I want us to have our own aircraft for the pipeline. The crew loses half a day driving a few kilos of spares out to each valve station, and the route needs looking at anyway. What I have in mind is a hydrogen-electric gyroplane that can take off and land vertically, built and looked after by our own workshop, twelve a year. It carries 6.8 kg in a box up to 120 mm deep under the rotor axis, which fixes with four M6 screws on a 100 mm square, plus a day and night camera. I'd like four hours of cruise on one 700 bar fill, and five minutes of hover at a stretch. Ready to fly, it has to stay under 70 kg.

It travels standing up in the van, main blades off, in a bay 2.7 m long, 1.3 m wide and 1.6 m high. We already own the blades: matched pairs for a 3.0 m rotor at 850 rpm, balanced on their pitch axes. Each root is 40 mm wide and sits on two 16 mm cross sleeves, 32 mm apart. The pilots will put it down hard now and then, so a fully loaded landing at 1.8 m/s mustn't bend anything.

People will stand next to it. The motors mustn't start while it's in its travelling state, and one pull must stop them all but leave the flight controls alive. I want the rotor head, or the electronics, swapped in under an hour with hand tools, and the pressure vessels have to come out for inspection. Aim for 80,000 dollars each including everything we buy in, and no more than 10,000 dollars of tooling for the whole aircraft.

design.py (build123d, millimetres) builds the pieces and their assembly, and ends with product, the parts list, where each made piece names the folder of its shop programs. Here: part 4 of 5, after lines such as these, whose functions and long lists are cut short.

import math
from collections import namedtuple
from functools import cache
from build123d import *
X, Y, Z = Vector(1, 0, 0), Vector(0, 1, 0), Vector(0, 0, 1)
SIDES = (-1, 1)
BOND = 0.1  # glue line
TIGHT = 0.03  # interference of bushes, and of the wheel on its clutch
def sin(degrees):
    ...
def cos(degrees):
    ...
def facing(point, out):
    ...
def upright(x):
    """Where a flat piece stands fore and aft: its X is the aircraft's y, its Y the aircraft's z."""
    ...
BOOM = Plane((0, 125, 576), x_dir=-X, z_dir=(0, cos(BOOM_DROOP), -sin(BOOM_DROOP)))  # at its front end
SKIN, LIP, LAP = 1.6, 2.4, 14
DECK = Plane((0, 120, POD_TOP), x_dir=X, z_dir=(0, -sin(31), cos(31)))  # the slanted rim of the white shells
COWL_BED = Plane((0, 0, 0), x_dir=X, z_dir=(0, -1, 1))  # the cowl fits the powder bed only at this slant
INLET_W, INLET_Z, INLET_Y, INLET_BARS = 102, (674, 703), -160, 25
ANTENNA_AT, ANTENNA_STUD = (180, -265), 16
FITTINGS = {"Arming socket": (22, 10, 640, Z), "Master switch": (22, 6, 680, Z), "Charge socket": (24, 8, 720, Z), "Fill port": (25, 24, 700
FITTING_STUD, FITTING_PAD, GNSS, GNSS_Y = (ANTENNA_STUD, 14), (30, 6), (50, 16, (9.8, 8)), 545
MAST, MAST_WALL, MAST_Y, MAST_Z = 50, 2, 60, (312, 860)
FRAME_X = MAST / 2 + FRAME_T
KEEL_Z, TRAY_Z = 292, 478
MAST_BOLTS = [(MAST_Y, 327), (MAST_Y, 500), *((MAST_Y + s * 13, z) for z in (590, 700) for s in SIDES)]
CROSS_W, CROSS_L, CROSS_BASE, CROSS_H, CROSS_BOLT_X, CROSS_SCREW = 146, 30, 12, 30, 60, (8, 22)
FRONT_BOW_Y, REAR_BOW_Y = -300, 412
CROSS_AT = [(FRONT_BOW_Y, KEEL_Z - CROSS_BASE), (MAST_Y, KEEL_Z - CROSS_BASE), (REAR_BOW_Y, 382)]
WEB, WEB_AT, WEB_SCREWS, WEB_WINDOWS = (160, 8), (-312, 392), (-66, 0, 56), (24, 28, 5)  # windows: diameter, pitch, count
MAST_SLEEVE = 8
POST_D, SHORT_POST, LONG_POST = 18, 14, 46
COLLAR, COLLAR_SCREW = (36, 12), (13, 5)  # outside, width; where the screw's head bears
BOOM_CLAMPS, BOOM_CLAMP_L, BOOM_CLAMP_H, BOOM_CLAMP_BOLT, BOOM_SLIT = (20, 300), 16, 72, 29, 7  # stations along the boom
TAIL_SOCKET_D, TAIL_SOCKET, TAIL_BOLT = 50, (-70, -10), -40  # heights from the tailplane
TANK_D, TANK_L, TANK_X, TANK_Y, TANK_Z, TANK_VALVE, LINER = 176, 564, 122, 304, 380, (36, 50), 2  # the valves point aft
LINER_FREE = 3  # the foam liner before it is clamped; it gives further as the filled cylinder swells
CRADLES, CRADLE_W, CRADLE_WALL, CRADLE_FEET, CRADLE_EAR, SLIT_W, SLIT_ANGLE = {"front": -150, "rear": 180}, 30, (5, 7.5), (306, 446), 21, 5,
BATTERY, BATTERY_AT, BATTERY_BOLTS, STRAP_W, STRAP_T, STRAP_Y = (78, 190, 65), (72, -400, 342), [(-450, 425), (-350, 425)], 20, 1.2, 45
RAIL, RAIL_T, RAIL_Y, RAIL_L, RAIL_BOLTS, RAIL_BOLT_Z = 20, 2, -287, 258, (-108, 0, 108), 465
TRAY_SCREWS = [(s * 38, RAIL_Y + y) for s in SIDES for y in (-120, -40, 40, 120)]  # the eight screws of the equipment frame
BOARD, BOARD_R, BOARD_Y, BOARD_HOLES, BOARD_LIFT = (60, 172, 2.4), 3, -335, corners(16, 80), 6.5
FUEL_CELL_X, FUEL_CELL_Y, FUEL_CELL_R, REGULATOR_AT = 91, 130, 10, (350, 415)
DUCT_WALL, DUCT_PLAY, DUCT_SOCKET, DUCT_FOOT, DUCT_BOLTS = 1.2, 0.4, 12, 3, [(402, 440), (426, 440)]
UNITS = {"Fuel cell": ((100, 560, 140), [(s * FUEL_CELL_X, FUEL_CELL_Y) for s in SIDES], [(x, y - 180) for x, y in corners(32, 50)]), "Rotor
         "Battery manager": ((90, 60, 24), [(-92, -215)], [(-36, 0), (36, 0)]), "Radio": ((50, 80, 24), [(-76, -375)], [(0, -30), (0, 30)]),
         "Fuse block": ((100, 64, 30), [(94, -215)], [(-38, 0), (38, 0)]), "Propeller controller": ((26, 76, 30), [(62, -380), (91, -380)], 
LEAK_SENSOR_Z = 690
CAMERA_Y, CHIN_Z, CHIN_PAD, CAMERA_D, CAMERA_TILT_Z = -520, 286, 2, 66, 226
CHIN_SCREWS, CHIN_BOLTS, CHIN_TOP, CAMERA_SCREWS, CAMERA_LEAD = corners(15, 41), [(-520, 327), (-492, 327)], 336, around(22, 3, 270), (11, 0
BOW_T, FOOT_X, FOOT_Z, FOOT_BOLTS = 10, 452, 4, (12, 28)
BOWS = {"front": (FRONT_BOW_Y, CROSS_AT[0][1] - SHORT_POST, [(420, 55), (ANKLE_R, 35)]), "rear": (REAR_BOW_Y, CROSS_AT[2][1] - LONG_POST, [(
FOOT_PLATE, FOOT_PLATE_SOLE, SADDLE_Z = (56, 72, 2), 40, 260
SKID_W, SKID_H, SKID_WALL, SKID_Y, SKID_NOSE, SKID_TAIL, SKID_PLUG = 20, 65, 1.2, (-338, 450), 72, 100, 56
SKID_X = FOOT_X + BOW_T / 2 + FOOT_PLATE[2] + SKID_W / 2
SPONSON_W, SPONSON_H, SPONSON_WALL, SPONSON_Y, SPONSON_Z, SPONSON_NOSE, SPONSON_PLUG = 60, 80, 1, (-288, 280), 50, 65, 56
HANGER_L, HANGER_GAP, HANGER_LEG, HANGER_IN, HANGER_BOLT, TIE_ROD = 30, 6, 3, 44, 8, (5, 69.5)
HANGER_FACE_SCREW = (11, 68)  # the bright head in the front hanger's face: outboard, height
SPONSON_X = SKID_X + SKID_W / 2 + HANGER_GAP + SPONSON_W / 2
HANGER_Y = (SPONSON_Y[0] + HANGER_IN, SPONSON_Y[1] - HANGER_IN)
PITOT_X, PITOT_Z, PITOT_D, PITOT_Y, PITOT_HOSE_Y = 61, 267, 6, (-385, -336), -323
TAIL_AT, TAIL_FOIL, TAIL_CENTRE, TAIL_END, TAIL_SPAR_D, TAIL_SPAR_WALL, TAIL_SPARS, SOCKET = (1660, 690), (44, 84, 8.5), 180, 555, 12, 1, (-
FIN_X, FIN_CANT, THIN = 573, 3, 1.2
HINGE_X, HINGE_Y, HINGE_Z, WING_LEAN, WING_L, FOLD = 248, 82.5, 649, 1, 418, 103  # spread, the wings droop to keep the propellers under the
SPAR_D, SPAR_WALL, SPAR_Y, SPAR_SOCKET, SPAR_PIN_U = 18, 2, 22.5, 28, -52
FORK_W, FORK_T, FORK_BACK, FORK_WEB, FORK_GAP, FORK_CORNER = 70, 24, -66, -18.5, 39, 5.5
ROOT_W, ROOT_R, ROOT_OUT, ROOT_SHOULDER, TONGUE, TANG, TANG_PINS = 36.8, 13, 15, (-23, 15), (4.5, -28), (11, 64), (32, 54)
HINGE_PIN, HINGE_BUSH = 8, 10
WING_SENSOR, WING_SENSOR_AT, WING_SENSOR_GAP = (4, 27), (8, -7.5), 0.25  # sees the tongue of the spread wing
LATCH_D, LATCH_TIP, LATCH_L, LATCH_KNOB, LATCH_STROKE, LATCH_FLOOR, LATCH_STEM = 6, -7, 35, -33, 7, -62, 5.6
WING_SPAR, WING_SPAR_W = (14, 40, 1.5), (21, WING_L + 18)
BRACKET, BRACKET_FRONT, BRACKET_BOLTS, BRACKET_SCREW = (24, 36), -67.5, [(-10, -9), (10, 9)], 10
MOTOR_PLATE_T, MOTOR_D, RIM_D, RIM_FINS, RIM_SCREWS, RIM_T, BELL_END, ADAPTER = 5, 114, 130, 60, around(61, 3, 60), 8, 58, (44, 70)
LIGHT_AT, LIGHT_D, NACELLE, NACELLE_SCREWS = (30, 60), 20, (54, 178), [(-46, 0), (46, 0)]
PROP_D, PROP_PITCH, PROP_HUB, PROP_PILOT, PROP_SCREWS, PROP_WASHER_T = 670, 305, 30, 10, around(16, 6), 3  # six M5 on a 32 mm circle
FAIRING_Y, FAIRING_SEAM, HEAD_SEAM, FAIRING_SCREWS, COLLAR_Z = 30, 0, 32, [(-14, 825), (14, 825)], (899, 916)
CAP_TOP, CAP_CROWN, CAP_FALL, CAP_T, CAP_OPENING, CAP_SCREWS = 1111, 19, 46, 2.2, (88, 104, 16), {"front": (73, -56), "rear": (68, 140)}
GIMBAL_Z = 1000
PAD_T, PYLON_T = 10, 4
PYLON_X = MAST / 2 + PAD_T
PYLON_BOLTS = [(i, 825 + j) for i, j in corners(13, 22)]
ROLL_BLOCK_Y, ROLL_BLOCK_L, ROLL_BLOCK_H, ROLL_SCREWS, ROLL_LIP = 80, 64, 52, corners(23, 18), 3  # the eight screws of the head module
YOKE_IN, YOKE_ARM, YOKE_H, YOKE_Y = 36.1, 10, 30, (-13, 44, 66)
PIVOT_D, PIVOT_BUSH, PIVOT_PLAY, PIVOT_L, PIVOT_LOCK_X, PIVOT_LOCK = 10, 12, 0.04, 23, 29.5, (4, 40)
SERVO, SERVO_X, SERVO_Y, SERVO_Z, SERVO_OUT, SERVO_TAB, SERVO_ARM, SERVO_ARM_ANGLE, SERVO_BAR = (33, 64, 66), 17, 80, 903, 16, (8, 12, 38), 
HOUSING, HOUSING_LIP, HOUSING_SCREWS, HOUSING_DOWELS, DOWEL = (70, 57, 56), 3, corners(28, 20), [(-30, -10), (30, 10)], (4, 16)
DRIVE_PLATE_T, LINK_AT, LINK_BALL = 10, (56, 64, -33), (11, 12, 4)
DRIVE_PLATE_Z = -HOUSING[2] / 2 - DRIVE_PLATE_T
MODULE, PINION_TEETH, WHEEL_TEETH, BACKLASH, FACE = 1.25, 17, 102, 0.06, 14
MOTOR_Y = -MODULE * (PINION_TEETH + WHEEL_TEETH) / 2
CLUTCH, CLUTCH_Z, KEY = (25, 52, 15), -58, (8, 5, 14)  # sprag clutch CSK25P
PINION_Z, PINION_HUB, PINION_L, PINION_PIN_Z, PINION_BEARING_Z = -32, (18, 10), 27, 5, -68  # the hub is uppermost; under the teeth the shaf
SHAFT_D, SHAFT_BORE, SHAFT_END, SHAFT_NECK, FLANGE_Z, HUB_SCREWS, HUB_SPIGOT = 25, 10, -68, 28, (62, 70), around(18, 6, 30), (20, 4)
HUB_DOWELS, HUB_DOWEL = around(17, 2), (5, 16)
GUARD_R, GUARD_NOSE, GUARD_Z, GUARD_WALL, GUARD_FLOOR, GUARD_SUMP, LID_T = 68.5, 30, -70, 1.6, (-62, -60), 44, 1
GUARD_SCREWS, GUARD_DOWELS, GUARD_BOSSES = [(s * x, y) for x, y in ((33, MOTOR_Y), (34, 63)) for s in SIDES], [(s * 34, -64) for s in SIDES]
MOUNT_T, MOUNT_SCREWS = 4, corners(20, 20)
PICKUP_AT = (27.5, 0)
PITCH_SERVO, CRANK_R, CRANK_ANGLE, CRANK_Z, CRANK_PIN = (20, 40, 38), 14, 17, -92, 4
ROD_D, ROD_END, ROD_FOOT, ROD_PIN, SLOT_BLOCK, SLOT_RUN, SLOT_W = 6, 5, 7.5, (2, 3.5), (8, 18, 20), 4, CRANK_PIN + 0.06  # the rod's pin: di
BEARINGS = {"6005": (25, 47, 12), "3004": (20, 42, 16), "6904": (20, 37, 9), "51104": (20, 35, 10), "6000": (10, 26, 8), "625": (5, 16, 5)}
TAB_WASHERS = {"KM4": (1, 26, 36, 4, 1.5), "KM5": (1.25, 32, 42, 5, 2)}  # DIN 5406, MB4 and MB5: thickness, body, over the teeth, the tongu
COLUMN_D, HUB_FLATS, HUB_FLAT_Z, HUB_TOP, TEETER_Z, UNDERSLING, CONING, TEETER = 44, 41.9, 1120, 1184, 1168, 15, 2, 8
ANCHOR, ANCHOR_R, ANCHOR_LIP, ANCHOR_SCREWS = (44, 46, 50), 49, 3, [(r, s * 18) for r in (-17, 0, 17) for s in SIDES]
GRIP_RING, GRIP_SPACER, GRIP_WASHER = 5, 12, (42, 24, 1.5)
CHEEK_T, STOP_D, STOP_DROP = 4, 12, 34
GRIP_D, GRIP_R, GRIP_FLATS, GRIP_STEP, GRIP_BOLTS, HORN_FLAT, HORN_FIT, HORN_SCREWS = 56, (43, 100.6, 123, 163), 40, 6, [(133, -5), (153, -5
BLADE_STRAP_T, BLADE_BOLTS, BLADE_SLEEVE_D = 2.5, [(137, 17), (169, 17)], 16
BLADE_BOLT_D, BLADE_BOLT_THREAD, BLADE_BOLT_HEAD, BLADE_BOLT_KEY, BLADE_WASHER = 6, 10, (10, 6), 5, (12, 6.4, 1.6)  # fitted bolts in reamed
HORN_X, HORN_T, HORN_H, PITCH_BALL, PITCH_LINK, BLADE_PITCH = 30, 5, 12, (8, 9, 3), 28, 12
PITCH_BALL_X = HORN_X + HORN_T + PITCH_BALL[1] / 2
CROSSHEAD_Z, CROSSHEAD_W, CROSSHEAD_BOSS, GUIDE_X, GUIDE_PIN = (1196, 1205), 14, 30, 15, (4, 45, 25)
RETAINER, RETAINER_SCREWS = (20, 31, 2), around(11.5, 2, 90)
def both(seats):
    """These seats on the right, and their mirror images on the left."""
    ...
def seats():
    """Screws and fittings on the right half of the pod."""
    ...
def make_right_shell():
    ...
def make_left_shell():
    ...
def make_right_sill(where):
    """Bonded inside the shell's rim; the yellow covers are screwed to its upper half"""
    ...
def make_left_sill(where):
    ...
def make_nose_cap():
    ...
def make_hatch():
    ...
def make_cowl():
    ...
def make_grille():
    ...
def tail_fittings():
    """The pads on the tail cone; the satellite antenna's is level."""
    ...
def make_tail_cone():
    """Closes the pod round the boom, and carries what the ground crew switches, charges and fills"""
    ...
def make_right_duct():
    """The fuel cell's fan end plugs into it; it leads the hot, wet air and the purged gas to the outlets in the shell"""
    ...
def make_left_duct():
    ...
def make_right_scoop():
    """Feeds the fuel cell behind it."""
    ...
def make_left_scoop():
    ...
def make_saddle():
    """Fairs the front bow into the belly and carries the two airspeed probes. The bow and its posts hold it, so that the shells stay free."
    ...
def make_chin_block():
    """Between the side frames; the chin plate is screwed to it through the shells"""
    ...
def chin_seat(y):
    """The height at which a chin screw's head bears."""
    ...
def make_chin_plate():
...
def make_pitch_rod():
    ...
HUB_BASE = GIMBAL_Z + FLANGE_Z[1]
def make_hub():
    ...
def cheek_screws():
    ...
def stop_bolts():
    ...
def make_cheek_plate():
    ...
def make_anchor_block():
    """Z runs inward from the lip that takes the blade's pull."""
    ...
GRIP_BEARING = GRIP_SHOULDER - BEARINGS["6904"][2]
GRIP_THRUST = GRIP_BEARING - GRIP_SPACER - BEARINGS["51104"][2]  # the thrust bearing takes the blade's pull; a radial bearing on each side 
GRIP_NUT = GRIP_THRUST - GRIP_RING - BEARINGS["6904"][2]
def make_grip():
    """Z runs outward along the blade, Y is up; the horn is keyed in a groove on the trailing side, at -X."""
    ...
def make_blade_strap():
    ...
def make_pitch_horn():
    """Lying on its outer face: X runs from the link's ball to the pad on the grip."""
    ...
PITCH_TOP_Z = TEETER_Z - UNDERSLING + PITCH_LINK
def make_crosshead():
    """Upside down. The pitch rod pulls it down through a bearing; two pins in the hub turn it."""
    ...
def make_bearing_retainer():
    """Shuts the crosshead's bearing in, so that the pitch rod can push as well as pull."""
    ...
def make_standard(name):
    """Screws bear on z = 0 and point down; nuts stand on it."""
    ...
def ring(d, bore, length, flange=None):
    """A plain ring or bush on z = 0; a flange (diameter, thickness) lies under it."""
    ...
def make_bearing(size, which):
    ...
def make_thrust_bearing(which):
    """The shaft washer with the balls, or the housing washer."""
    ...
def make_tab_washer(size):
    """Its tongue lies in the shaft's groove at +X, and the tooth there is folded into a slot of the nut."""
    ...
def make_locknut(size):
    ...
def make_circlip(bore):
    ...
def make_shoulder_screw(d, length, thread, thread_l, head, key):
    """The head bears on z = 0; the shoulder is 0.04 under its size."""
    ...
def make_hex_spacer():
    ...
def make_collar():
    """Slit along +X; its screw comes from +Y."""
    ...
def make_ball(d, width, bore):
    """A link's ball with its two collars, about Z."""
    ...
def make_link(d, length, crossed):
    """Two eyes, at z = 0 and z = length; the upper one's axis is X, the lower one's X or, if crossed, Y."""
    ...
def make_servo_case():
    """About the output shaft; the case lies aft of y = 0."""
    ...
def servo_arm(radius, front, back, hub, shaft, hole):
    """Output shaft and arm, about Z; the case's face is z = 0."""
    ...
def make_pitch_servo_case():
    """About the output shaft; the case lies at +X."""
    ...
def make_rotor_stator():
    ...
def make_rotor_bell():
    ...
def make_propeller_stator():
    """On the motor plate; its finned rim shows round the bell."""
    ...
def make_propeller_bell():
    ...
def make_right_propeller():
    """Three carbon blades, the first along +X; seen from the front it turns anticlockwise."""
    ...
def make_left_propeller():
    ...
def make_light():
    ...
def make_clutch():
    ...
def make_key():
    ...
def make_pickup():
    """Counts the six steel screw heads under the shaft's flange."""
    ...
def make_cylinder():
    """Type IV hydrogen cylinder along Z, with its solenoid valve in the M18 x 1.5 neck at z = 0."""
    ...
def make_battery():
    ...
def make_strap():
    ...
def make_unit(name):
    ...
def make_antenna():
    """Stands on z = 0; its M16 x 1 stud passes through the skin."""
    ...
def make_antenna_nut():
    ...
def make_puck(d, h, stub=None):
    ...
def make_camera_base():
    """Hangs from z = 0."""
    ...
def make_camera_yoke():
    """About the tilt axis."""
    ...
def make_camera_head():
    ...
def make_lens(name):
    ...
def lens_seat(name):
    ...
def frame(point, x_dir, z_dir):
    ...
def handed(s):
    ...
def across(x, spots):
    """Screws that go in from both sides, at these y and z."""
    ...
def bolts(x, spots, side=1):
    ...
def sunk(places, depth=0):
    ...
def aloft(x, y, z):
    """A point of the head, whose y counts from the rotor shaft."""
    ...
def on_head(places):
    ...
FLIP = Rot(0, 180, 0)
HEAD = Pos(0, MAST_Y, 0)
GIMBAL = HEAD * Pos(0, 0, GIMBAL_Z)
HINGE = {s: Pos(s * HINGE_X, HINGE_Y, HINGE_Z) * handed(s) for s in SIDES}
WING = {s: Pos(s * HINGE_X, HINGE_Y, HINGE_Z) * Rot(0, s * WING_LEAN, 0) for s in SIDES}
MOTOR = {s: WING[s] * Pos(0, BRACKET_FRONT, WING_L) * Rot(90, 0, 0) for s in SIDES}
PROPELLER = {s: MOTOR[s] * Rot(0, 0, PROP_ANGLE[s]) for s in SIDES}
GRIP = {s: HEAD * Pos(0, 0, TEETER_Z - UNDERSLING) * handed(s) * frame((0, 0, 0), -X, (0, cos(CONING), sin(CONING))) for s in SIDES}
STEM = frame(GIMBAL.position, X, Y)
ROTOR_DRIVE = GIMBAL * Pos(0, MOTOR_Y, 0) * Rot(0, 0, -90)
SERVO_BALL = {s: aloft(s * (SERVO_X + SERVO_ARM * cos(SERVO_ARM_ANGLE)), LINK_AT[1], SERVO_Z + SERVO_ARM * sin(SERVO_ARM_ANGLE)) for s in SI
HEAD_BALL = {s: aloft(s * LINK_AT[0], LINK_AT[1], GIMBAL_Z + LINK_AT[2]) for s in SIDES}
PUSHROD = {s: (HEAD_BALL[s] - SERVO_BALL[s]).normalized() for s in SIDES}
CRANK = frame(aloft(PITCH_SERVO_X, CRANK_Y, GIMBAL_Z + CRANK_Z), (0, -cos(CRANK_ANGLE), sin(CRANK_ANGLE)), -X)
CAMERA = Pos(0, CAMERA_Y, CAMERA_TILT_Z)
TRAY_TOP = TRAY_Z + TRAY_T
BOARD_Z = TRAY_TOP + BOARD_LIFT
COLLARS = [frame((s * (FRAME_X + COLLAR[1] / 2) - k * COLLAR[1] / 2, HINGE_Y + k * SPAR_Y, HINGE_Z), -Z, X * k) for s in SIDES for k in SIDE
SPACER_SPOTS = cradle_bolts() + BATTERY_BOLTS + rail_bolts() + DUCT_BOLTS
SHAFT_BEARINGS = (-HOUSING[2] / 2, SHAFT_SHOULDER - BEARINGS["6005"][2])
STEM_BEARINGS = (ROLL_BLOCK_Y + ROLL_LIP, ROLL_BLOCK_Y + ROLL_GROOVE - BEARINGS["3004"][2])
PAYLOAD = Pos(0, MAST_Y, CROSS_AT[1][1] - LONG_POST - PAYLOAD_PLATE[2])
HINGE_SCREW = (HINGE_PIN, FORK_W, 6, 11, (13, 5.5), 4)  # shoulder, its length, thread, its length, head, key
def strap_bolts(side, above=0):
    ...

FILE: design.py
def copies():
    """Where each piece with several copies stands."""
    return {
        "Side frame": [upright(-FRAME_X), upright(MAST / 2)],
        "Cross member": [Pos(0, y, z) for y, z in CROSS_AT],
        "Mast sleeve": [frame((-MAST / 2, y, z), Y, X) for y, z in MAST_BOLTS],
        "Hex spacer": [frame((-MAST / 2, y, z), Y, X) for y, z in SPACER_SPOTS],
        "Boom clamp": [BOOM.offset(along - BOOM_CLAMP_L / 2).location for along in BOOM_CLAMPS],
        "Stub spar": [Pos(0, HINGE_Y + s * SPAR_Y, HINGE_Z) * upright(-SPAR_HALF) for s in SIDES],
        "Spar collar": COLLARS,
        "Cradle liner": [frame((s * TANK_X, y - CRADLE_W / 2 + 1, TANK_Z), X, Y) for s in SIDES for y in CRADLES.values()],
        "Hydrogen cylinder": [frame((s * TANK_X, TANK_Y, TANK_Z), X, -Y) for s in SIDES],
        "Battery cradle": (packs := [Pos(s * BATTERY_AT[0], *BATTERY_AT[1:]) * handed(s) for s in SIDES]),
        "Battery": packs,
        "Battery strap": [at * Pos(0, s * STRAP_Y, 0) for at in packs for s in SIDES],
        "Tray rail": [Pos(s * FRAME_X, RAIL_Y, TRAY_Z) * handed(s) for s in SIDES],
        **{name: [Pos(x, y, TRAY_TOP) for x, y in places] for name, (_, places, _) in UNITS.items()},
        "Antenna": (antennas := sunk(both(seats()["antenna"]))),
        "Antenna washer": [at * Pos(0, 0, -SKIN - 0.2) * FLIP for at in antennas],
        "Antenna nut": [at * Pos(0, 0, -SKIN - 2.2) * FLIP for at in antennas],
        **{name: [pad.location] for name, pad in tail_fittings().items()},
        "Panel nut": [tail_fittings()[name].offset(-FITTING_PAD[1]).location * FLIP for name in FITTINGS],
        "Airspeed probe": [facing((s * PITOT_X, PITOT_Y[0], PITOT_Z), Y) for s in SIDES],
        "Short post": [Pos(s * CROSS_BOLT_X, FRONT_BOW_Y, BOWS["front"][1]) for s in SIDES],
        "Long post": [Pos(s * CROSS_BOLT_X, y, z - LONG_POST) for y, z in CROSS_AT[1:] for s in SIDES],
        "Foot plate": [Pos(0, y, 0) * upright(s * (FOOT_X + BOW_T / 2 + FOOT_PLATE[2] / 2) - FOOT_PLATE[2] / 2) for s in SIDES for y, *_ in BOWS.values()],
        "Skid rail": [frame((s * SKID_X, SKID_Y[1], SKID_H / 2), X, -Y) for s in SIDES],
        "Skid nose": [frame((s * SKID_X, SKID_Y[0], 0), X, -Y) for s in SIDES],
        "Skid tail": [frame((s * SKID_X, SKID_Y[1], 0), -X, Y) for s in SIDES],
        "Hanger": [Pos(s * SKID_X, y, 0) * handed(s) for s in SIDES for y in HANGER_Y],
        "Tie rod": [facing((s * (SKID_X - 5), HANGER_Y[0] - HANGER_L / 2, TIE_ROD[1]), Y) for s in SIDES],
        "Skid body": [frame((s * SPONSON_X, SPONSON_Y[1], SPONSON_Z), X * s, -Y) for s in SIDES],
        "Skid body nose": [frame((s * SPONSON_X, SPONSON_Y[0], SPONSON_Z), X * s, -Y) for s in SIDES],
        "Skid body tail": [frame((s * SPONSON_X, SPONSON_Y[1], SPONSON_Z), X * s, Y) for s in SIDES],
        "Tail spar": [Pos(0, TAIL_AT[0] + y, TAIL_AT[1]) * upright(1 - TAIL_END - SOCKET) for y in TAIL_SPARS],
        "Tail panel": [frame((s * (TAIL_CENTRE + BOND), *TAIL_AT), Z * -s, X * s) for s in SIDES],
        "Hinge fork": list(HINGE.values()),
        "Fork pin": [at * Pos(SPAR_PIN_U, s * SPAR_Y, -FORK_T / 2) for at in HINGE.values() for s in SIDES],
        "Wing sensor": [at * facing((TONGUE[1] - WING_SENSOR_GAP, *WING_SENSOR_AT), -X) for at in HINGE.values()],
        "Latch spring": [at * frame((LATCH_FLOOR + 1, 0, 0), Z, X) for at in HINGE.values()],
        "Latch bolt": [at * frame((LATCH_TIP - LATCH_L, 0, 0), Z, X) for at in HINGE.values()],
        "Latch slider": [at * Pos(LATCH_KNOB, 0, 0) for at in HINGE.values()],
        "Hinge pin": [facing((s * HINGE_X, HINGE_Y - FORK_W / 2, HINGE_Z), -Y) for s in SIDES],
        "Hinge bush": [facing((s * HINGE_X, HINGE_Y + k * ROOT_W / 2, HINGE_Z), Y * -k) for s in SIDES for k in SIDES],
        "Wing root": [at * Pos(0, ROOT_W / 2, 0) * Rot(90, 0, 0) for at in HINGE.values()],
        "Wing spar": list(WING.values()),
        "Wing pin": [at * facing((-WING_SPAR[0] / 2, 0, w), X) for at in WING.values() for w in TANG_PINS],
        "Wing skin": list(WING.values()),
        "Motor bracket": [at * Pos(0, 0, WING_L) for at in WING.values()],
        "Motor plate": [MOTOR[-1] * Pos(0, 0, MOTOR_PLATE_T) * FLIP, MOTOR[1]],
        "Nacelle": list(MOTOR.values()),
        "Position light": [MOTOR[s] * Pos(s * LIGHT_AT[0], LIGHT_AT[1], 0) for s in SIDES],
        "Propeller stator": [MOTOR[s] * Pos(0, 0, MOTOR_PLATE_T) * handed(s) for s in SIDES],
        "Propeller bell": list(PROPELLER.values()),
        "Propeller washer": [at * Pos(0, 0, ADAPTER[1] + PROP_HUB) for at in PROPELLER.values()],
        "Pylon pad": [Pos(0, MAST_Y, FAIRING_SCREWS[0][1]) * upright(s * (MAST + PAD_T) / 2) for s in SIDES],
        "Pylon plate": on_head([upright(-PYLON_X - PYLON_T), upright(PYLON_X)]),
        "Servo bar": [HEAD * Pos(0, y, z) for y, z in servo_bars()],
        "Tilt servo": [HEAD * Pos(s * SERVO_X, SERVO_Y, SERVO_Z) for s in SIDES],
        "Servo arm": [frame(aloft(s * SERVO_X, SERVO_Y, SERVO_Z), (s * cos(SERVO_ARM_ANGLE), 0, sin(SERVO_ARM_ANGLE)), -Y) for s in SIDES],
        "Servo ball": [facing(at, -Y) for at in SERVO_BALL.values()],
        "Head ball": [facing(HEAD_BALL[s], X * s) for s in SIDES],
        "Pushrod": [frame(SERVO_BALL[s], Y.cross(PUSHROD[s]), PUSHROD[s]) for s in SIDES],
        "Stem inner ring": (rings := [STEM * Pos(0, 0, y) for y in STEM_BEARINGS]),
        "Stem outer ring": rings,
        "Pivot bush": across(YOKE_IN, [(MAST_Y, GIMBAL_Z)]),
        "Pivot pin": [frame(aloft(s * PIVOT_PINS["Pivot pin"][1], 0, GIMBAL_Z), Z, X * s) for s in SIDES],
        "Pivot lock pin": [GIMBAL * facing((s * PIVOT_LOCK_X, 0, HOUSING[2] / 2 - PIVOT_LOCK[1]), Z) for s in SIDES],
        "Shaft inner ring": (rings := [GIMBAL * Pos(0, 0, z) for z in SHAFT_BEARINGS]),
        "Shaft outer ring": rings,
        "Rod bush": [GIMBAL * Pos(0, 0, SHAFT_END), HEAD * Pos(0, 0, HUB_TOP) * FLIP],
        "Cheek plate": [HEAD * Pos(0, 0, TEETER_Z) * upright(x) for x in (-ANCHOR[0] / 2 - CHEEK_T, ANCHOR[0] / 2)],
        "Teeter bush": across(ANCHOR[0] / 2, [(MAST_Y, TEETER_Z)]),
        "Teeter pin": [frame(aloft(s * PIVOT_PINS["Teeter pin"][1], 0, TEETER_Z), Z, X * s) for s in SIDES],
        "Teeter stop": [facing(aloft(-ANCHOR[0] / 2, y, TEETER_Z + z), X) for y, z in stop_bolts()],
        **{name: [at * place for at in GRIP.values() for place in places] for name, places in {
            "Anchor block": [Pos(0, 0, ANCHOR_R + ANCHOR[2]) * FLIP], "Grip": [Pos()], "Thrust inner ring": [Pos(0, 0, GRIP_THRUST)], "Thrust outer ring": [Pos(0, 0, GRIP_BEARING - GRIP_SPACER) * FLIP],
            "Grip inner spacer": [Pos(0, 0, GRIP_THRUST) * FLIP], "Grip outer spacer": [Pos(0, 0, GRIP_BEARING - GRIP_SPACER)], "Grip washer": [Pos(0, 0, ANCHOR_R + ANCHOR[2])],
            **{f"Grip {which} ring": [Pos(0, 0, GRIP_NUT), Pos(0, 0, GRIP_BEARING)] for which in ("inner", "outer")},
            "Grip tab washer": [Pos(0, 0, GRIP_NUT) * FLIP], "Grip nut": [Pos(0, 0, GRIP_NUT - TAB_WASHERS["KM4"][0]) * FLIP], "Pitch horn": [frame((-HORN_X - HORN_T, 0, 0), Z, X)], "Horn ball": [facing((-PITCH_BALL_X, 0, 0), -X)],
            "Blade strap": [frame((x, 0, 0), Z, -X) for x in (-GRIP_FLATS / 2, GRIP_FLATS / 2 + BLADE_STRAP_T)], "Blade sleeve": [facing((-GRIP_FLATS / 2, up, r), X) for r, up in BLADE_BOLTS],
            "Blade bolt": strap_bolts(1), "Blade washer": strap_bolts(-1)}.items()},
        "Pitch link": [HEAD * Pos(s * PITCH_BALL_X, 0, TEETER_Z - UNDERSLING) for s in SIDES],
        "Crosshead ball": across(PITCH_BALL_X, [(MAST_Y, PITCH_TOP_Z)]),
    }


def fixings():
    """Standard screws, nuts, inserts and pins: the size, and where each copy stands. Threads in metal that have no lock nut are set with threadlocker."""
    spot, below = seats(), SKIN + 0.3
    sill, cap, cowl = both(spot["nose cap"] + spot["hatch side"] + spot["cowl"]), both(spot["hatch front"]) + spot["hatch middle"], both(spot["hatch rear"])
    collar, roof_seats = collar_seats("front") + collar_seats("rear"), cap_seats("front") + cap_seats("rear")
    slits = both([slit_plane(y) for y in CRADLES.values()])
    inboard = lambda x, spots: [at * FLIP for at in across(x, spots)]
    under = lambda points, z: [facing((x, y, z), -Z) for x, y in points]
    over = lambda points, z: [Pos(x, y, z) for x, y in points]
    each = lambda frames, places: [at * place for at in frames.values() for place in places]
    cheeks = ANCHOR[0] / 2 + CHEEK_T
    teeter = lambda spots: [(y, TEETER_Z + z) for y, z in spots]
    head = {
        "Fairing screw": ("ISO4762 M4x12", across(PYLON_X + PYLON_T + 6, FAIRING_SCREWS)),
        "Collar insert": ("INSERT M3x4", sunk(collar, below + 0.3)),
        "Collar screw": ("ISO7380 M3x8", sunk(collar)),
        "Cap insert": ("INSERT M3x4", sunk(roof_seats, CAP_T + 0.4)),
        "Cap screw": ("ISO7380 M3x8", sunk(roof_seats)),
        "Pylon bolt": ("ISO4762 M5x85", bolts(PYLON_X + PYLON_T, PYLON_BOLTS)),
        "Pylon nut": ("ISO10511 M5", bolts(PYLON_X + PYLON_T, PYLON_BOLTS, -1)),
        "Servo bar screw": ("ISO4762 M4x12", across(PYLON_X + PYLON_T, servo_bars())),
        "Servo screw": ("ISO4762 M4x12", [facing((s * SERVO_X, SERVO_Y + SERVO_TAB[0], z), -Y) for s in SIDES for _, z in servo_bars()]),
        "Head ball screw": ("ISO7380 M4x20", across(LINK_AT[0] + LINK_BALL[1] / 2, [(LINK_AT[1], GIMBAL_Z + LINK_AT[2])])),
        "Head module screw": ("ISO4762 M5x14", across(PYLON_X + PYLON_T, roll_screws())),
        "Drive plate screw": ("ISO7380 M5x20", under(HOUSING_SCREWS, GIMBAL_Z + DRIVE_PLATE_Z)),
        "Rotor motor screw": ("ISO7380 M5x20", under(motor_screws(), GIMBAL_Z + DRIVE_PLATE_Z)),
        "Housing dowel": ("ISO2338 4x16", over(HOUSING_DOWELS, GIMBAL_Z - HOUSING[2] / 2 - DOWEL[1] / 2)),
        "Guard dowel": ("ISO2338 4x16", over(GUARD_DOWELS, GIMBAL_Z + LID_Z - DOWEL[1] / 2)),
        "Guard screw": ("ISO4762 M4x30", under(GUARD_SCREWS, GIMBAL_Z + GUARD_FLOOR[0])),
        "Servo mount screw": ("ISO7380 M4x12", under(MOUNT_SCREWS, GIMBAL_Z + MOUNT_Z)),
        "Pickup screw": ("ISO4762 M3x10", over([(-PICKUP_AT[0], 12)], GIMBAL_Z + HOUSING[2] / 2 + 4)),
        "Pitch servo screw": ("ISO4762 M3x10", bolts(PITCH_SERVO_LUG[1], [(CRANK_Y + y, GIMBAL_Z + CRANK_Z + z) for y, z in PITCH_SERVO_HOLES])),
        "Crank pin": ("ISO2338 4x14", [facing((-SLOT_BLOCK[0] / 2, 0, GIMBAL_Z + CRANK_PIN_Z), X)]),
        "Hub screw": ("ISO4762 M4x20", under(HUB_SCREWS, GIMBAL_Z + FLANGE_Z[0])),
        "Hub dowel": ("ISO2338 5x16", over(HUB_DOWELS, GIMBAL_Z + FLANGE_Z[0])),
        "Guide pin": ("ISO2338 4x45", over([(s * GUIDE_X, 0) for s in SIDES], HUB_TOP - GUIDE_PIN[2])),
        "Rod nut": ("ISO10511 M5", [Pos(0, 0, CROSSHEAD_Z[1])]),
        "Retainer screw": ("ISO7380 M3x10", over(RETAINER_SCREWS, CROSSHEAD_Z[1] + RETAINER[2])),
        "Cheek screw": ("ISO7380 M5x10", across(cheeks, teeter(cheek_screws()))),
        "Stop bolt": ("ISO4762 M5x60", bolts(cheeks, teeter(stop_bolts()))),
        "Stop nut": ("ISO10511 M5", bolts(cheeks, teeter(stop_bolts()), -1)),
    }
    return {
        "Frame bolt": ("ISO4762 M5x65", bolts(FRAME_X, MAST_BOLTS + boom_bolts())),
        "Frame nut": ("ISO10511 M5", bolts(FRAME_X, MAST_BOLTS + boom_bolts(), -1)),
        "Cross member screw": ("ISO4762 M5x12", across(FRAME_X, cross_screws())),
        "Web screw": ("ISO7380 M4x10", across(FRAME_X, web_screws())),
        "Chin bolt": ("ISO4762 M4x60", bolts(FRAME_X, CHIN_BOLTS)),
        "Chin nut": ("ISO10511 M4", bolts(FRAME_X, CHIN_BOLTS, -1)),
        "Spar collar screw": ("ISO4762 M4x12", [at * facing((*COLLAR_SCREW, COLLAR[1] / 2), Y) for at in COLLARS]),
        "Cradle screw": ("ISO4762 M4x16", across(FRAME_X + 4, cradle_bolts())),
        "Clamp screw": ("ISO4762 M4x20", sunk(slits, -10)),
        "Clamp insert": ("INSERT M4x6", [at * FLIP for at in sunk(slits, 10)]),
        "Battery cradle screw": ("ISO7380 M4x16", across(FRAME_X + 3, BATTERY_BOLTS)),
        "Rail screw": ("ISO4762 M4x16", across(FRAME_X + RAIL_T, rail_bolts())),
        "Rail nut": ("CLINCH M4", under(TRAY_SCREWS, TRAY_Z - RAIL_T)),
        "Tray screw": ("ISO4762 M4x8", over(TRAY_SCREWS, TRAY_TOP)),
        "Unit screw": ("ISO7380 M4x8", under(unit_screws(), TRAY_Z)),
        "Standoff": ("STANDOFF M3x8", over(board_posts(), TRAY_Z)),
        "Board screw": ("ISO7380 M3x8", over(board_posts(), BOARD_Z + BOARD[2])),
        "Duct screw": ("ISO7380 M4x16", across(FRAME_X + DUCT_FOOT, DUCT_BOLTS)),
        "Regulator screw": ("ISO7380 M4x8", bolts(FRAME_X, regulator_screws(), -1)),
        "Tail bolt": ("ISO4762 M4x60", bolts(TAIL_SOCKET_D / 2, [(TAIL_AT[0], TAIL_AT[1] + TAIL_BOLT)])),
        "Tail nut": ("ISO10511 M4", bolts(TAIL_SOCKET_D / 2, [(TAIL_AT[0], TAIL_AT[1] + TAIL_BOLT)], -1)),
        "Shell screw": ("TAPPING 2.9x9.5", sunk(both(spot["cone"] + spot["front"] + spot["rear"]))),
        "Sill insert": ("INSERT M3x4", sunk(sill, below)),
        "Nose insert": ("INSERT M3x4", sunk(cap, below)),
        "Cowl insert": ("INSERT M3x4", sunk(cowl, below)),
        "Cover screw": ("ISO7380 M3x8", sunk(sill + cap + cowl)),
        "Chin screw": ("TAPPING 2.9x19", [facing((x, CAMERA_Y + y, chin_seat(y)), -Z) for x, y in CHIN_SCREWS]),
        "Camera screw": ("ISO7380 M3x8", over([(x, CAMERA_Y + y) for x, y in CAMERA_SCREWS], CHIN_Z + 2)),
        "Front bow bolt": ("ISO7380 M8x35", under([(s * CROSS_BOLT_X, FRONT_BOW_Y) for s in SIDES], BOWS["front"][1] - BOW_T)),
        "Rear bow bolt": ("ISO7380 M8x70", under([(s * CROSS_BOLT_X, REAR_BOW_Y) for s in SIDES], BOWS["rear"][1] - BOW_T)),
        "Payload bolt": ("ISO7380 M8x60", under([(s * CROSS_BOLT_X, MAST_Y) for s in SIDES], PAYLOAD.position.Z)),
        "Skid bolt": ("ISO7380 M5x35", inboard(FOOT_X - BOW_T / 2, skid_bolts())),
        "Skid nut": ("ISO4035 M5", across(SKID_X + SKID_W / 2, skid_bolts())),
        "Hanger screw": ("ISO7380 M4x40", inboard(SKID_X - SKID_W / 2 - BOND - HANGER_LEG, hanger_bolts())),
        "Hanger insert": ("INSERT M4x6", inboard(SPONSON_X - SPONSON_W / 2 + SPONSON_WALL + BOND, hanger_bolts())),
        "Hanger face screw": ("TAPPING 2.9x9.5", [facing((s * (SKID_X + HANGER_FACE_SCREW[0]), HANGER_Y[0] - HANGER_L / 2, HANGER_FACE_SCREW[1]), -Y) for s in SIDES]),
        "Hinge nut": ("ISO10511 M6", [facing((s * HINGE_X, HINGE_Y + FORK_W / 2, HINGE_Z), Y) for s in SIDES]),
        "Latch screw": ("ISO7380 M3x16", each(HINGE, [Pos(LATCH_KNOB, 0, FORK_T / 2 + 3.3)])),
        "Bracket bolt": ("ISO7380 M5x35", [WING[s] * at for s in SIDES for at in bolts(BRACKET[0] / 2, [(y, WING_L + w) for y, w in BRACKET_BOLTS], s)]),
        "Bracket nut": ("ISO10511 M5", [WING[s] * at for s in SIDES for at in bolts(BRACKET[0] / 2, [(y, WING_L + w) for y, w in BRACKET_BOLTS], -s)]),
        "Motor plate screw": ("ISO7380 M5x16", each(MOTOR, over([(0, s * BRACKET_SCREW) for s in SIDES], MOTOR_PLATE_T))),
        "Nacelle screw": ("TAPPING 2.9x13", each(MOTOR, over(NACELLE_SCREWS, MOTOR_PLATE_T))),
        "Stator screw": ("ISO4762 M4x12", [MOTOR[s] * handed(s) * at for s in SIDES for at in over(RIM_SCREWS, MOTOR_PLATE_T + RIM_T)]),
        "Propeller screw": ("ISO4762 M5x45", each(PROPELLER, over(PROP_SCREWS, ADAPTER[1] + PROP_HUB + PROP_WASHER_T))),
        "Servo ball screw": ("ISO7380 M4x20", [facing(at - Y * LINK_BALL[1] / 2, -Y) for at in SERVO_BALL.values()]),
        "Horn screw": ("ISO4762 M4x16", each(GRIP, bolts(HORN_X + HORN_T, [(0, r) for r in HORN_SCREWS], -1))),
        "Horn ball screw": ("ISO4762 M3x14", each(GRIP, bolts(PITCH_BALL_X + PITCH_BALL[1] / 2, [(0, 0)], -1))),
        "Crosshead ball screw": ("ISO4762 M3x14", across(PITCH_BALL_X + PITCH_BALL[1] / 2, [(MAST_Y, PITCH_TOP_Z)])),
        "Blade nut": ("ISO10511 M6", each(GRIP, strap_bolts(-1, BLADE_WASHER[2]))),
        **{name: (size, on_head(places)) for name, (size, places) in head.items()},
    }


if __name__ == "__main__":
    FIXINGS = fixings()
    AT = copies() | {name: places for name, (_, places) in FIXINGS.items()}
    fixing = lambda name: make_standard(FIXINGS[name][0])
    assembly = Compound(children=[
        Pos(0, MAST_Y, MAST_Z[0]) * make_mast(),  # Mast-1
        *[at * make_side_frame() for at in AT["Side frame"]],  # Side frame
        *[at * make_cross_member() for at in AT["Cross member"]],  # Cross member
        frame((0, *WEB_AT), X, -Y) * make_frame_web(),  # Frame web-1
        *[at * ring(MAST_SLEEVE, 5.2, MAST) for at in AT["Mast sleeve"]],  # Mast sleeve
        *[at * make_hex_spacer() for at in AT["Hex spacer"]],  # Hex spacer
        *[at * make_boom_clamp() for at in AT["Boom clamp"]],  # Boom clamp
        Pos() * make_boom(),  # Boom-1
        *[at * make_stub_spar() for at in AT["Stub spar"]],  # Stub spar
        *[at * make_collar() for at in AT["Spar collar"]],  # Spar collar
        Pos() * make_left_cradle("front"),  # Left front cradle-1
        Pos() * make_left_cradle("rear"),  # Left rear cradle-1
        Pos() * make_right_cradle("front"),  # Right front cradle-1
        Pos() * make_right_cradle("rear"),  # Right rear cradle-1
        *[at * ring(TANK_D + 2 * LINER, TANK_D + 2 * (LINER - LINER_FREE), CRADLE_W - 2) for at in AT["Cradle liner"]],  # Cradle liner
        *[at * make_cylinder() for at in AT["Hydrogen cylinder"]],  # Hydrogen cylinder
        *[at * make_battery_cradle() for at in AT["Battery cradle"]],  # Battery cradle
        *[at * make_battery() for at in AT["Battery"]],  # Battery
        *[at * make_strap() for at in AT["Battery strap"]],  # Battery strap
        *[at * make_tray_rail() for at in AT["Tray rail"]],  # Tray rail
        Pos(0, 0, TRAY_Z) * make_tray(),  # Tray-1
        Pos() * make_left_duct(),  # Left duct-1
        Pos() * make_right_duct(),  # Right duct-1
        *[at * make_unit("Fuel cell") for at in AT["Fuel cell"]],  # Fuel cell
        *[at * make_unit("Rotor controller") for at in AT["Rotor controller"]],  # Rotor controller
        *[at * make_unit("Propeller controller") for at in AT["Propeller controller"]],  # Propeller controller
        *[at * make_unit("Autopilot") for at in AT["Autopilot"]],  # Autopilot
        frame((-MAST / 2, *REGULATOR_AT), -Z, X) * make_unit("Regulator"),  # Regulator-1
        *[at * make_unit("Battery manager") for at in AT["Battery manager"]],  # Battery manager
        *[at * make_unit("Radio") for at in AT["Radio"]],  # Radio
        *[at * make_unit("Contactor") for at in AT["Contactor"]],  # Contactor
        *[at * make_unit("Fuse block") for at in AT["Fuse block"]],  # Fuse block
        Pos(0, BOARD_Y, BOARD_Z) * make_power_board(),  # Power board-1
        facing((0, MAST_Y + MAST / 2, LEAK_SENSOR_Z), Y) * make_puck(26, 14),  # Leak sensor-1
        DECK.location * make_left_shell(),  # Left shell-1
        DECK.location * make_right_shell(),  # Right shell-1
        Pos() * make_left_sill("front"),  # Left front sill-1
        Pos() * make_left_sill("rear"),  # Left rear sill-1
        Pos() * make_right_sill("front"),  # Right front sill-1
        Pos() * make_right_sill("rear"),  # Right rear sill-1
        Pos() * make_left_scoop(),  # Left scoop-1
        Pos() * make_right_scoop(),  # Right scoop-1
        Pos() * make_nose_cap(),  # Nose cap-1
        Pos() * make_hatch(),  # Hatch-1
        COWL_BED.location * make_cowl(),  # Cowl-1
        frame((0, INLET_Y, sum(INLET_Z) / 2), X, -Y) * make_grille(),  # Grille-1
        Pos() * make_tail_cone(),  # Tail cone-1
        AT["Satellite antenna"][0] * make_puck(*GNSS),  # Satellite antenna-1
        AT["Arming socket"][0] * make_puck(*FITTINGS["Arming socket"][:2], FITTING_STUD),  # Arming socket-1
        AT["Master switch"][0] * make_puck(*FITTINGS["Master switch"][:2], FITTING_STUD),  # Master switch-1
        AT["Charge socket"][0] * make_puck(*FITTINGS["Charge socket"][:2], FITTING_STUD),  # Charge socket-1
        AT["Fill port"][0] * make_puck(*FITTINGS["Fill port"][:2], FITTING_STUD),  # Fill port-1
        *[at * make_antenna_nut() for at in AT["Panel nut"]],  # Panel nut
        *[at * make_antenna() for at in AT["Antenna"]],  # Antenna
        *[at * ring(22, ANTENNA_STUD, 2) for at in AT["Antenna washer"]],  # Antenna washer
        *[at * make_antenna_nut() for at in AT["Antenna nut"]],  # Antenna nut
        Pos() * make_chin_block(),  # Chin block-1
        Pos() * make_chin_plate(),  # Chin plate-1
        Pos(0, CAMERA_Y, CHIN_Z - CHIN_PAD) * make_camera_pad(),  # Camera pad-1
        Pos(0, CAMERA_Y, CHIN_Z - CHIN_PAD) * make_camera_base(),  # Camera base-1

        CAMERA * make_camera_yoke(),  # Camera yoke-1
        CAMERA * make_camera_head(),  # Camera head-1
        CAMERA * lens_seat("day") * make_lens("day"),  # Day lens-1
        CAMERA * lens_seat("night") * make_lens("night"),  # Night lens-1
        CAMERA * lens_seat("range") * make_lens("range"),  # Range lens-1
        Pos() * make_saddle(),  # Saddle-1
        *[at * ring(PITOT_D, 2, PITOT_Y[1] - PITOT_Y[0]) for at in AT["Airspeed probe"]],  # Airspeed probe
        *[at * make_sleeve("Short post") for at in AT["Short post"]],  # Short post
        *[at * make_sleeve("Long post") for at in AT["Long post"]],  # Long post
        PAYLOAD * make_payload_plate(),  # Payload plate-1
        Pos(0, FRONT_BOW_Y, 0) * make_bow("front"),  # Front bow-1
        Pos(0, REAR_BOW_Y, 0) * make_bow("rear"),  # Rear bow-1
        *[at * make_foot_plate() for at in AT["Foot plate"]],  # Foot plate
        *[at * make_skid_rail() for at in AT["Skid rail"]],  # Skid rail
        *[at * make_skid_nose() for at in AT["Skid nose"]],  # Skid nose
        *[at * make_skid_tail() for at in AT["Skid tail"]],  # Skid tail
        *[at * make_hanger() for at in AT["Hanger"]],  # Hanger
        *[at * make_tie_rod() for at in AT["Tie rod"]],  # Tie rod
        *[at * make_skid_body() for at in AT["Skid body"]],  # Skid body
        *[at * make_skid_body_nose() for at in AT["Skid body nose"]],  # Skid body nose
        *[at * make_skid_body_tail() for at in AT["Skid body tail"]],  # Skid body tail
        frame((0, *TAIL_AT), Z, -X) * make_tail_centre(),  # Tail centre-1
        *[at * make_tail_spar() for at in AT["Tail spar"]],  # Tail spar
        *[at * make_tail_panel() for at in AT["Tail panel"]],  # Tail panel
        Pos(-FIN_X, *TAIL_AT) * make_left_fin(),  # Left fin-1
        Pos(FIN_X, *TAIL_AT) * make_right_fin(),  # Right fin-1
        Pos() * make_left_stub(),  # Left stub-1
        Pos() * make_right_stub(),  # Right stub-1
        *[at * make_hinge_fork() for at in AT["Hinge fork"]],  # Hinge fork
        *[at * ring(4, 2.4, FORK_T) for at in AT["Fork pin"]],  # Fork pin
        *[at * ring(WING_SENSOR[0], 0, WING_SENSOR[1]) for at in AT["Wing sensor"]],  # Wing sensor
        *[at * make_latch_spring() for at in AT["Latch spring"]],  # Latch spring
        *[at * make_latch_bolt() for at in AT["Latch bolt"]],  # Latch bolt
        *[at * make_latch_slider() for at in AT["Latch slider"]],  # Latch slider
        *[at * make_shoulder_screw(*HINGE_SCREW) for at in AT["Hinge pin"]],  # Hinge pin
        *[at * ring(HINGE_BUSH + TIGHT, HINGE_PIN, 8.5, (15, 1)) for at in AT["Hinge bush"]],  # Hinge bush
        *[at * make_wing_root() for at in AT["Wing root"]],  # Wing root
        *[at * make_wing_spar() for at in AT["Wing spar"]],  # Wing spar
        *[at * ring(4, 2.4, WING_SPAR[0]) for at in AT["Wing pin"]],  # Wing pin
        *[at * make_wing_skin() for at in AT["Wing skin"]],  # Wing skin
        *[at * make_motor_bracket() for at in AT["Motor bracket"]],  # Motor bracket
        *[at * make_motor_plate() for at in AT["Motor plate"]],  # Motor plate
        *[at * make_nacelle() for at in AT["Nacelle"]],  # Nacelle
        *[at * make_light() for at in AT["Position light"]],  # Position light
        *[at * make_propeller_stator() for at in AT["Propeller stator"]],  # Propeller stator
        *[at * make_propeller_bell() for at in AT["Propeller bell"]],  # Propeller bell
        PROPELLER[-1] * Pos(0, 0, ADAPTER[1]) * make_left_propeller(),  # Left propeller-1
        PROPELLER[1] * Pos(0, 0, ADAPTER[1]) * make_right_propeller(),  # Right propeller-1
        *[at * make_propeller_washer() for at in AT["Propeller washer"]],  # Propeller washer
        HEAD * make_mast_fairing("front"),  # Front mast fairing-1
        HEAD * make_mast_fairing("rear"),  # Rear mast fairing-1
        HEAD * make_head_shell("front"),  # Front head shell-1
        HEAD * make_head_shell("rear"),  # Rear head shell-1
        HEAD * make_head_cap(),  # Head cap-1
        *[at * make_pylon_pad() for at in AT["Pylon pad"]],  # Pylon pad
        *[at * make_pylon_plate() for at in AT["Pylon plate"]],  # Pylon plate
        *[at * make_servo_bar() for at in AT["Servo bar"]],  # Servo bar
        *[at * make_servo_case() for at in AT["Tilt servo"]],  # Tilt servo
        *[at * servo_arm(SERVO_ARM, 10, 3, 18, 10, LINK_BALL[2]) for at in AT["Servo arm"]],  # Servo arm
        *[at * make_ball(*LINK_BALL) for at in AT["Servo ball"]],  # Servo ball
        *[at * make_ball(*LINK_BALL) for at in AT["Head ball"]],  # Head ball
        *[at * make_link(LINK_BALL[0], (HEAD_BALL[1] - SERVO_BALL[1]).length, True) for at in AT["Pushrod"]],  # Pushrod
        STEM * Pos(0, 0, ROLL_BLOCK_Y) * make_roll_block(),  # Roll block-1
        *[at * make_bearing("3004", "inner") for at in AT["Stem inner ring"]],  # Stem inner ring
        *[at * make_bearing("3004", "outer") for at in AT["Stem outer ring"]],  # Stem outer ring
        STEM * Pos(0, 0, STEM_BEARINGS[0] + BEARINGS["3004"][2]) * make_sleeve("Stem inner spacer"),  # Stem inner spacer-1
        STEM * Pos(0, 0, STEM_BEARINGS[0] + BEARINGS["3004"][2]) * make_sleeve("Stem outer spacer"),  # Stem outer spacer-1
        STEM * Pos(0, 0, ROLL_BLOCK_Y + ROLL_GROOVE) * make_circlip(42),  # Stem circlip-1
        STEM * Pos(0, 0, ROLL_BLOCK_Y + ROLL_GROOVE) * make_sleeve("Stem nut spacer"),  # Stem nut spacer-1
        STEM * Pos(0, 0, YOKE_Y[1] + STEM_THREAD) * make_tab_washer("KM4"),  # Stem tab washer-1
        STEM * Pos(0, 0, YOKE_Y[1] + STEM_THREAD + TAB_WASHERS["KM4"][0]) * make_locknut("KM4"),  # Stem nut-1
        STEM * Pos(0, 0, YOKE_Y[2]) * make_sleeve("Stem collar"),  # Stem collar-1
        STEM * Pos(0, 0, YOKE_Y[1]) * make_roll_stem(),  # Roll stem-1
        GIMBAL * make_roll_fork(),  # Roll fork-1
        *[at * ring(PIVOT_BUSH + TIGHT, PIVOT_D + PIVOT_PLAY, 8, (18, 1)) for at in AT["Pivot bush"]],  # Pivot bush
        *[at * make_pivot_pin("Pivot pin") for at in AT["Pivot pin"]],  # Pivot pin
        *[at * ring(PIVOT_LOCK[0], 2.4, PIVOT_LOCK[1]) for at in AT["Pivot lock pin"]],  # Pivot lock pin
        GIMBAL * Pos(0, 0, HOUSING[2] / 2) * FLIP * make_bearing_housing(),  # Bearing housing-1
        *[at * make_bearing("6005", "inner") for at in AT["Shaft inner ring"]],  # Shaft inner ring
        *[at * make_bearing("6005", "outer") for at in AT["Shaft outer ring"]],  # Shaft outer ring
        GIMBAL * Pos(0, 0, SHAFT_BEARINGS[0] + BEARINGS["6005"][2]) * make_sleeve("Shaft inner spacer"),  # Shaft inner spacer-1
        GIMBAL * Pos(0, 0, SHAFT_BEARINGS[0] + BEARINGS["6005"][2]) * make_sleeve("Shaft outer spacer"),  # Shaft outer spacer-1
        GIMBAL * Pos(0, 0, DRIVE_PLATE_Z) * make_drive_plate(),  # Drive plate-1
        GIMBAL * Pos(0, MOTOR_Y, -HOUSING[2] / 2) * make_rotor_stator(),  # Rotor stator-1
        ROTOR_DRIVE * Pos(0, 0, -HOUSING[2] / 2) * make_rotor_bell(),  # Rotor bell-1
        ROTOR_DRIVE * Pos(0, 0, PINION_Z) * Rot(180, 0, 0) * make_pinion(),  # Pinion-1
        ROTOR_DRIVE * facing((-PINION_HUB[0] / 2, 0, PINION_Z - PINION_PIN_Z), X) * ring(4, 2.4, PINION_HUB[0]),  # Pinion pin-1
        ROTOR_DRIVE * Pos(0, 0, PINION_BEARING_Z) * make_bearing("6000", "inner"),  # Pinion inner ring-1
        ROTOR_DRIVE * Pos(0, 0, PINION_BEARING_Z) * make_bearing("6000", "outer"),  # Pinion outer ring-1
        GIMBAL * Pos(0, 0, CLUTCH_Z + (CLUTCH[2] - FACE) / 2) * Rot(0, 0, -90) * make_wheel(),  # Wheel-1
        GIMBAL * Pos(0, 0, CLUTCH_Z) * make_clutch(),  # Clutch-1
        GIMBAL * Pos(SHAFT_D / 2 - KEY_DEPTH, 0, KEY_Z) * make_key(),  # Clutch key-1
        GIMBAL * Pos(0, 0, CLUTCH_Z + CLUTCH[2]) * make_sleeve("Clutch spacer"),  # Clutch spacer-1
        GIMBAL * Pos(0, 0, CLUTCH_Z) * FLIP * make_tab_washer("KM5"),  # Shaft tab washer-1
        GIMBAL * Pos(0, 0, CLUTCH_Z - TAB_WASHERS["KM5"][0]) * FLIP * make_locknut("KM5"),  # Shaft nut-1
        GIMBAL * make_rotor_shaft(),  # Rotor shaft-1
        GIMBAL * Pos(0, 0, LID_Z) * make_guard_lid(),  # Guard lid-1
        GIMBAL * make_gear_guard(),  # Gear guard-1
        GIMBAL * make_servo_mount(),  # Servo mount-1
        GIMBAL * Pos(-PICKUP_AT[0], 0, HOUSING[2] / 2) * make_pickup(),  # Rotor pickup-1
        Pos(CRANK.position) * make_pitch_servo_case(),  # Pitch servo-1
        CRANK * servo_arm(CRANK_R, 9.5, 5.5, 12, 6, CRANK_PIN),  # Pitch crank-1
        GIMBAL * Pos(0, 0, CRANK_PIN_Z) * upright(-SLOT_BLOCK[0] / 2) * make_slot_block(),  # Slot block-1
        GIMBAL * make_pitch_rod(),  # Pitch rod-1
        GIMBAL * facing((0, -SLOT_BLOCK[1] / 2, ROD_Z[0] - ROD_PIN[1]), Y) * ring(ROD_PIN[0], 1.2, SLOT_BLOCK[1]),  # Rod pin-1
        *[at * ring(SHAFT_BORE + TIGHT, ROD_D, 10) for at in AT["Rod bush"]],  # Rod bush
        HEAD * Pos(0, 0, HUB_BASE) * make_hub(),  # Hub-1
        *[at * make_cheek_plate() for at in AT["Cheek plate"]],  # Cheek plate
        *[at * ring(PIVOT_BUSH + TIGHT, PIVOT_D + PIVOT_PLAY, CHEEK_T, (18, 1)) for at in AT["Teeter bush"]],  # Teeter bush
        *[at * make_pivot_pin("Teeter pin") for at in AT["Teeter pin"]],  # Teeter pin
        *[at * make_sleeve("Teeter stop") for at in AT["Teeter stop"]],  # Teeter stop
        *[at * make_anchor_block() for at in AT["Anchor block"]],  # Anchor block
        *[at * make_thrust_bearing("inner") for at in AT["Thrust inner ring"]],  # Thrust inner ring
        *[at * make_thrust_bearing("outer") for at in AT["Thrust outer ring"]],  # Thrust outer ring
        *[at * make_sleeve("Grip inner spacer") for at in AT["Grip inner spacer"]],  # Grip inner spacer
        *[at * make_sleeve("Grip outer spacer") for at in AT["Grip outer spacer"]],  # Grip outer spacer
        *[at * make_bearing("6904", "inner") for at in AT["Grip inner ring"]],  # Grip inner ring
        *[at * make_bearing("6904", "outer") for at in AT["Grip outer ring"]],  # Grip outer ring
        *[at * ring(*GRIP_WASHER) for at in AT["Grip washer"]],  # Grip washer
        *[at * make_tab_washer("KM4") for at in AT["Grip tab washer"]],  # Grip tab washer
        *[at * make_locknut("KM4") for at in AT["Grip nut"]],  # Grip nut
        *[at * make_grip() for at in AT["Grip"]],  # Grip
        *[at * make_blade_strap() for at in AT["Blade strap"]],  # Blade strap
        *[at * make_sleeve("Blade sleeve") for at in AT["Blade sleeve"]],  # Blade sleeve
        *[at * make_pitch_horn() for at in AT["Pitch horn"]],  # Pitch horn
        *[at * make_ball(*PITCH_BALL) for at in AT["Horn ball"]],  # Horn ball
        *[at * make_link(PITCH_BALL[0], PITCH_LINK, False) for at in AT["Pitch link"]],  # Pitch link
        HEAD * Pos(0, 0, CROSSHEAD_Z[1]) * FLIP * make_crosshead(),  # Crosshead-1
        *[at * make_ball(*PITCH_BALL) for at in AT["Crosshead ball"]],  # Crosshead ball
        HEAD * Pos(0, 0, CROSSHEAD_Z[1]) * FLIP * make_bearing("625", "inner"),  # Crosshead inner ring-1
        HEAD * Pos(0, 0, CROSSHEAD_Z[1]) * FLIP * make_bearing("625", "outer"),  # Crosshead outer ring-1
        HEAD * Pos(0, 0, CROSSHEAD_Z[1]) * make_bearing_retainer(),  # Bearing retainer-1
        *[at * fixing("Frame bolt") for at in AT["Frame bolt"]],  # Frame bolt
        *[at * fixing("Frame nut") for at in AT["Frame nut"]],  # Frame nut
        *[at * fixing("Cross member screw") for at in AT["Cross member screw"]],  # Cross member screw
        *[at * fixing("Web screw") for at in AT["Web screw"]],  # Web screw
        *[at * fixing("Chin bolt") for at in AT["Chin bolt"]],  # Chin bolt
        *[at * fixing("Chin nut") for at in AT["Chin nut"]],  # Chin nut
        *[at * fixing("Spar collar screw") for at in AT["Spar collar screw"]],  # Spar collar screw
        *[at * fixing("Cradle screw") for at in AT["Cradle screw"]],  # Cradle screw
        *[at * fixing("Clamp screw") for at in AT["Clamp screw"]],  # Clamp screw
        *[at * fixing("Clamp insert") for at in AT["Clamp insert"]],  # Clamp insert
        *[at * fixing("Battery cradle screw") for at in AT["Battery cradle screw"]],  # Battery cradle screw
        *[at * fixing("Rail screw") for at in AT["Rail screw"]],  # Rail screw
        *[at * fixing("Rail nut") for at in AT["Rail nut"]],  # Rail nut
        *[at * fixing("Tray screw") for at in AT["Tray screw"]],  # Tray screw
        *[at * fixing("Unit screw") for at in AT["Unit screw"]],  # Unit screw
        *[at * fixing("Standoff") for at in AT["Standoff"]],  # Standoff
        *[at * fixing("Board screw") for at in AT["Board screw"]],  # Board screw
        *[at * fixing("Duct screw") for at in AT["Duct screw"]],  # Duct screw
        *[at * fixing("Regulator screw") for at in AT["Regulator screw"]],  # Regulator screw
        *[at * fixing("Tail bolt") for at in AT["Tail bolt"]],  # Tail bolt
        *[at * fixing("Tail nut") for at in AT["Tail nut"]],  # Tail nut
        *[at * fixing("Shell screw") for at in AT["Shell screw"]],  # Shell screw
        *[at * fixing("Sill insert") for at in AT["Sill insert"]],  # Sill insert
        *[at * fixing("Nose insert") for at in AT["Nose insert"]],  # Nose insert
        *[at * fixing("Cowl insert") for at in AT["Cowl insert"]],  # Cowl insert
        *[at * fixing("Cover screw") for at in AT["Cover screw"]],  # Cover screw
        *[at * fixing("Fairing screw") for at in AT["Fairing screw"]],  # Fairing screw
        *[at * fixing("Collar insert") for at in AT["Collar insert"]],  # Collar insert
        *[at * fixing("Collar screw") for at in AT["Collar screw"]],  # Collar screw
        *[at * fixing("Cap insert") for at in AT["Cap insert"]],  # Cap insert
        *[at * fixing("Cap screw") for at in AT["Cap screw"]],  # Cap screw
        *[at * fixing("Chin screw") for at in AT["Chin screw"]],  # Chin screw
        *[at * fixing("Camera screw") for at in AT["Camera screw"]],  # Camera screw
        *[at * fixing("Front bow bolt") for at in AT["Front bow bolt"]],  # Front bow bolt
        *[at * fixing("Rear bow bolt") for at in AT["Rear bow bolt"]],  # Rear bow bolt
        *[at * fixing("Payload bolt") for at in AT["Payload bolt"]],  # Payload bolt
        *[at * fixing("Skid bolt") for at in AT["Skid bolt"]],  # Skid bolt
        *[at * fixing("Skid nut") for at in AT["Skid nut"]],  # Skid nut
        *[at * fixing("Hanger screw") for at in AT["Hanger screw"]],  # Hanger screw
        *[at * fixing("Hanger insert") for at in AT["Hanger insert"]],  # Hanger insert
        *[at * fixing("Hanger face screw") for at in AT["Hanger face screw"]],  # Hanger face screw
        *[at * fixing("Hinge nut") for at in AT["Hinge nut"]],  # Hinge nut
        *[at * fixing("Latch screw") for at in AT["Latch screw"]],  # Latch screw
        *[at * fixing("Bracket bolt") for at in AT["Bracket bolt"]],  # Bracket bolt
        *[at * fixing("Bracket nut") for at in AT["Bracket nut"]],  # Bracket nut
        *[at * fixing("Motor plate screw") for at in AT["Motor plate screw"]],  # Motor plate screw
        *[at * fixing("Nacelle screw") for at in AT["Nacelle screw"]],  # Nacelle screw
        *[at * fixing("Stator screw") for at in AT["Stator screw"]],  # Stator screw
        *[at * fixing("Propeller screw") for at in AT["Propeller screw"]],  # Propeller screw
        *[at * fixing("Pylon bolt") for at in AT["Pylon bolt"]],  # Pylon bolt
        *[at * fixing("Pylon nut") for at in AT["Pylon nut"]],  # Pylon nut
        *[at * fixing("Servo bar screw") for at in AT["Servo bar screw"]],  # Servo bar screw
        *[at * fixing("Servo screw") for at in AT["Servo screw"]],  # Servo screw
        *[at * fixing("Servo ball screw") for at in AT["Servo ball screw"]],  # Servo ball screw
        *[at * fixing("Head ball screw") for at in AT["Head ball screw"]],  # Head ball screw
        *[at * fixing("Head module screw") for at in AT["Head module screw"]],  # Head module screw
        *[at * fixing("Drive plate screw") for at in AT["Drive plate screw"]],  # Drive plate screw
        *[at * fixing("Rotor motor screw") for at in AT["Rotor motor screw"]],  # Rotor motor screw
        *[at * fixing("Guard screw") for at in AT["Guard screw"]],  # Guard screw
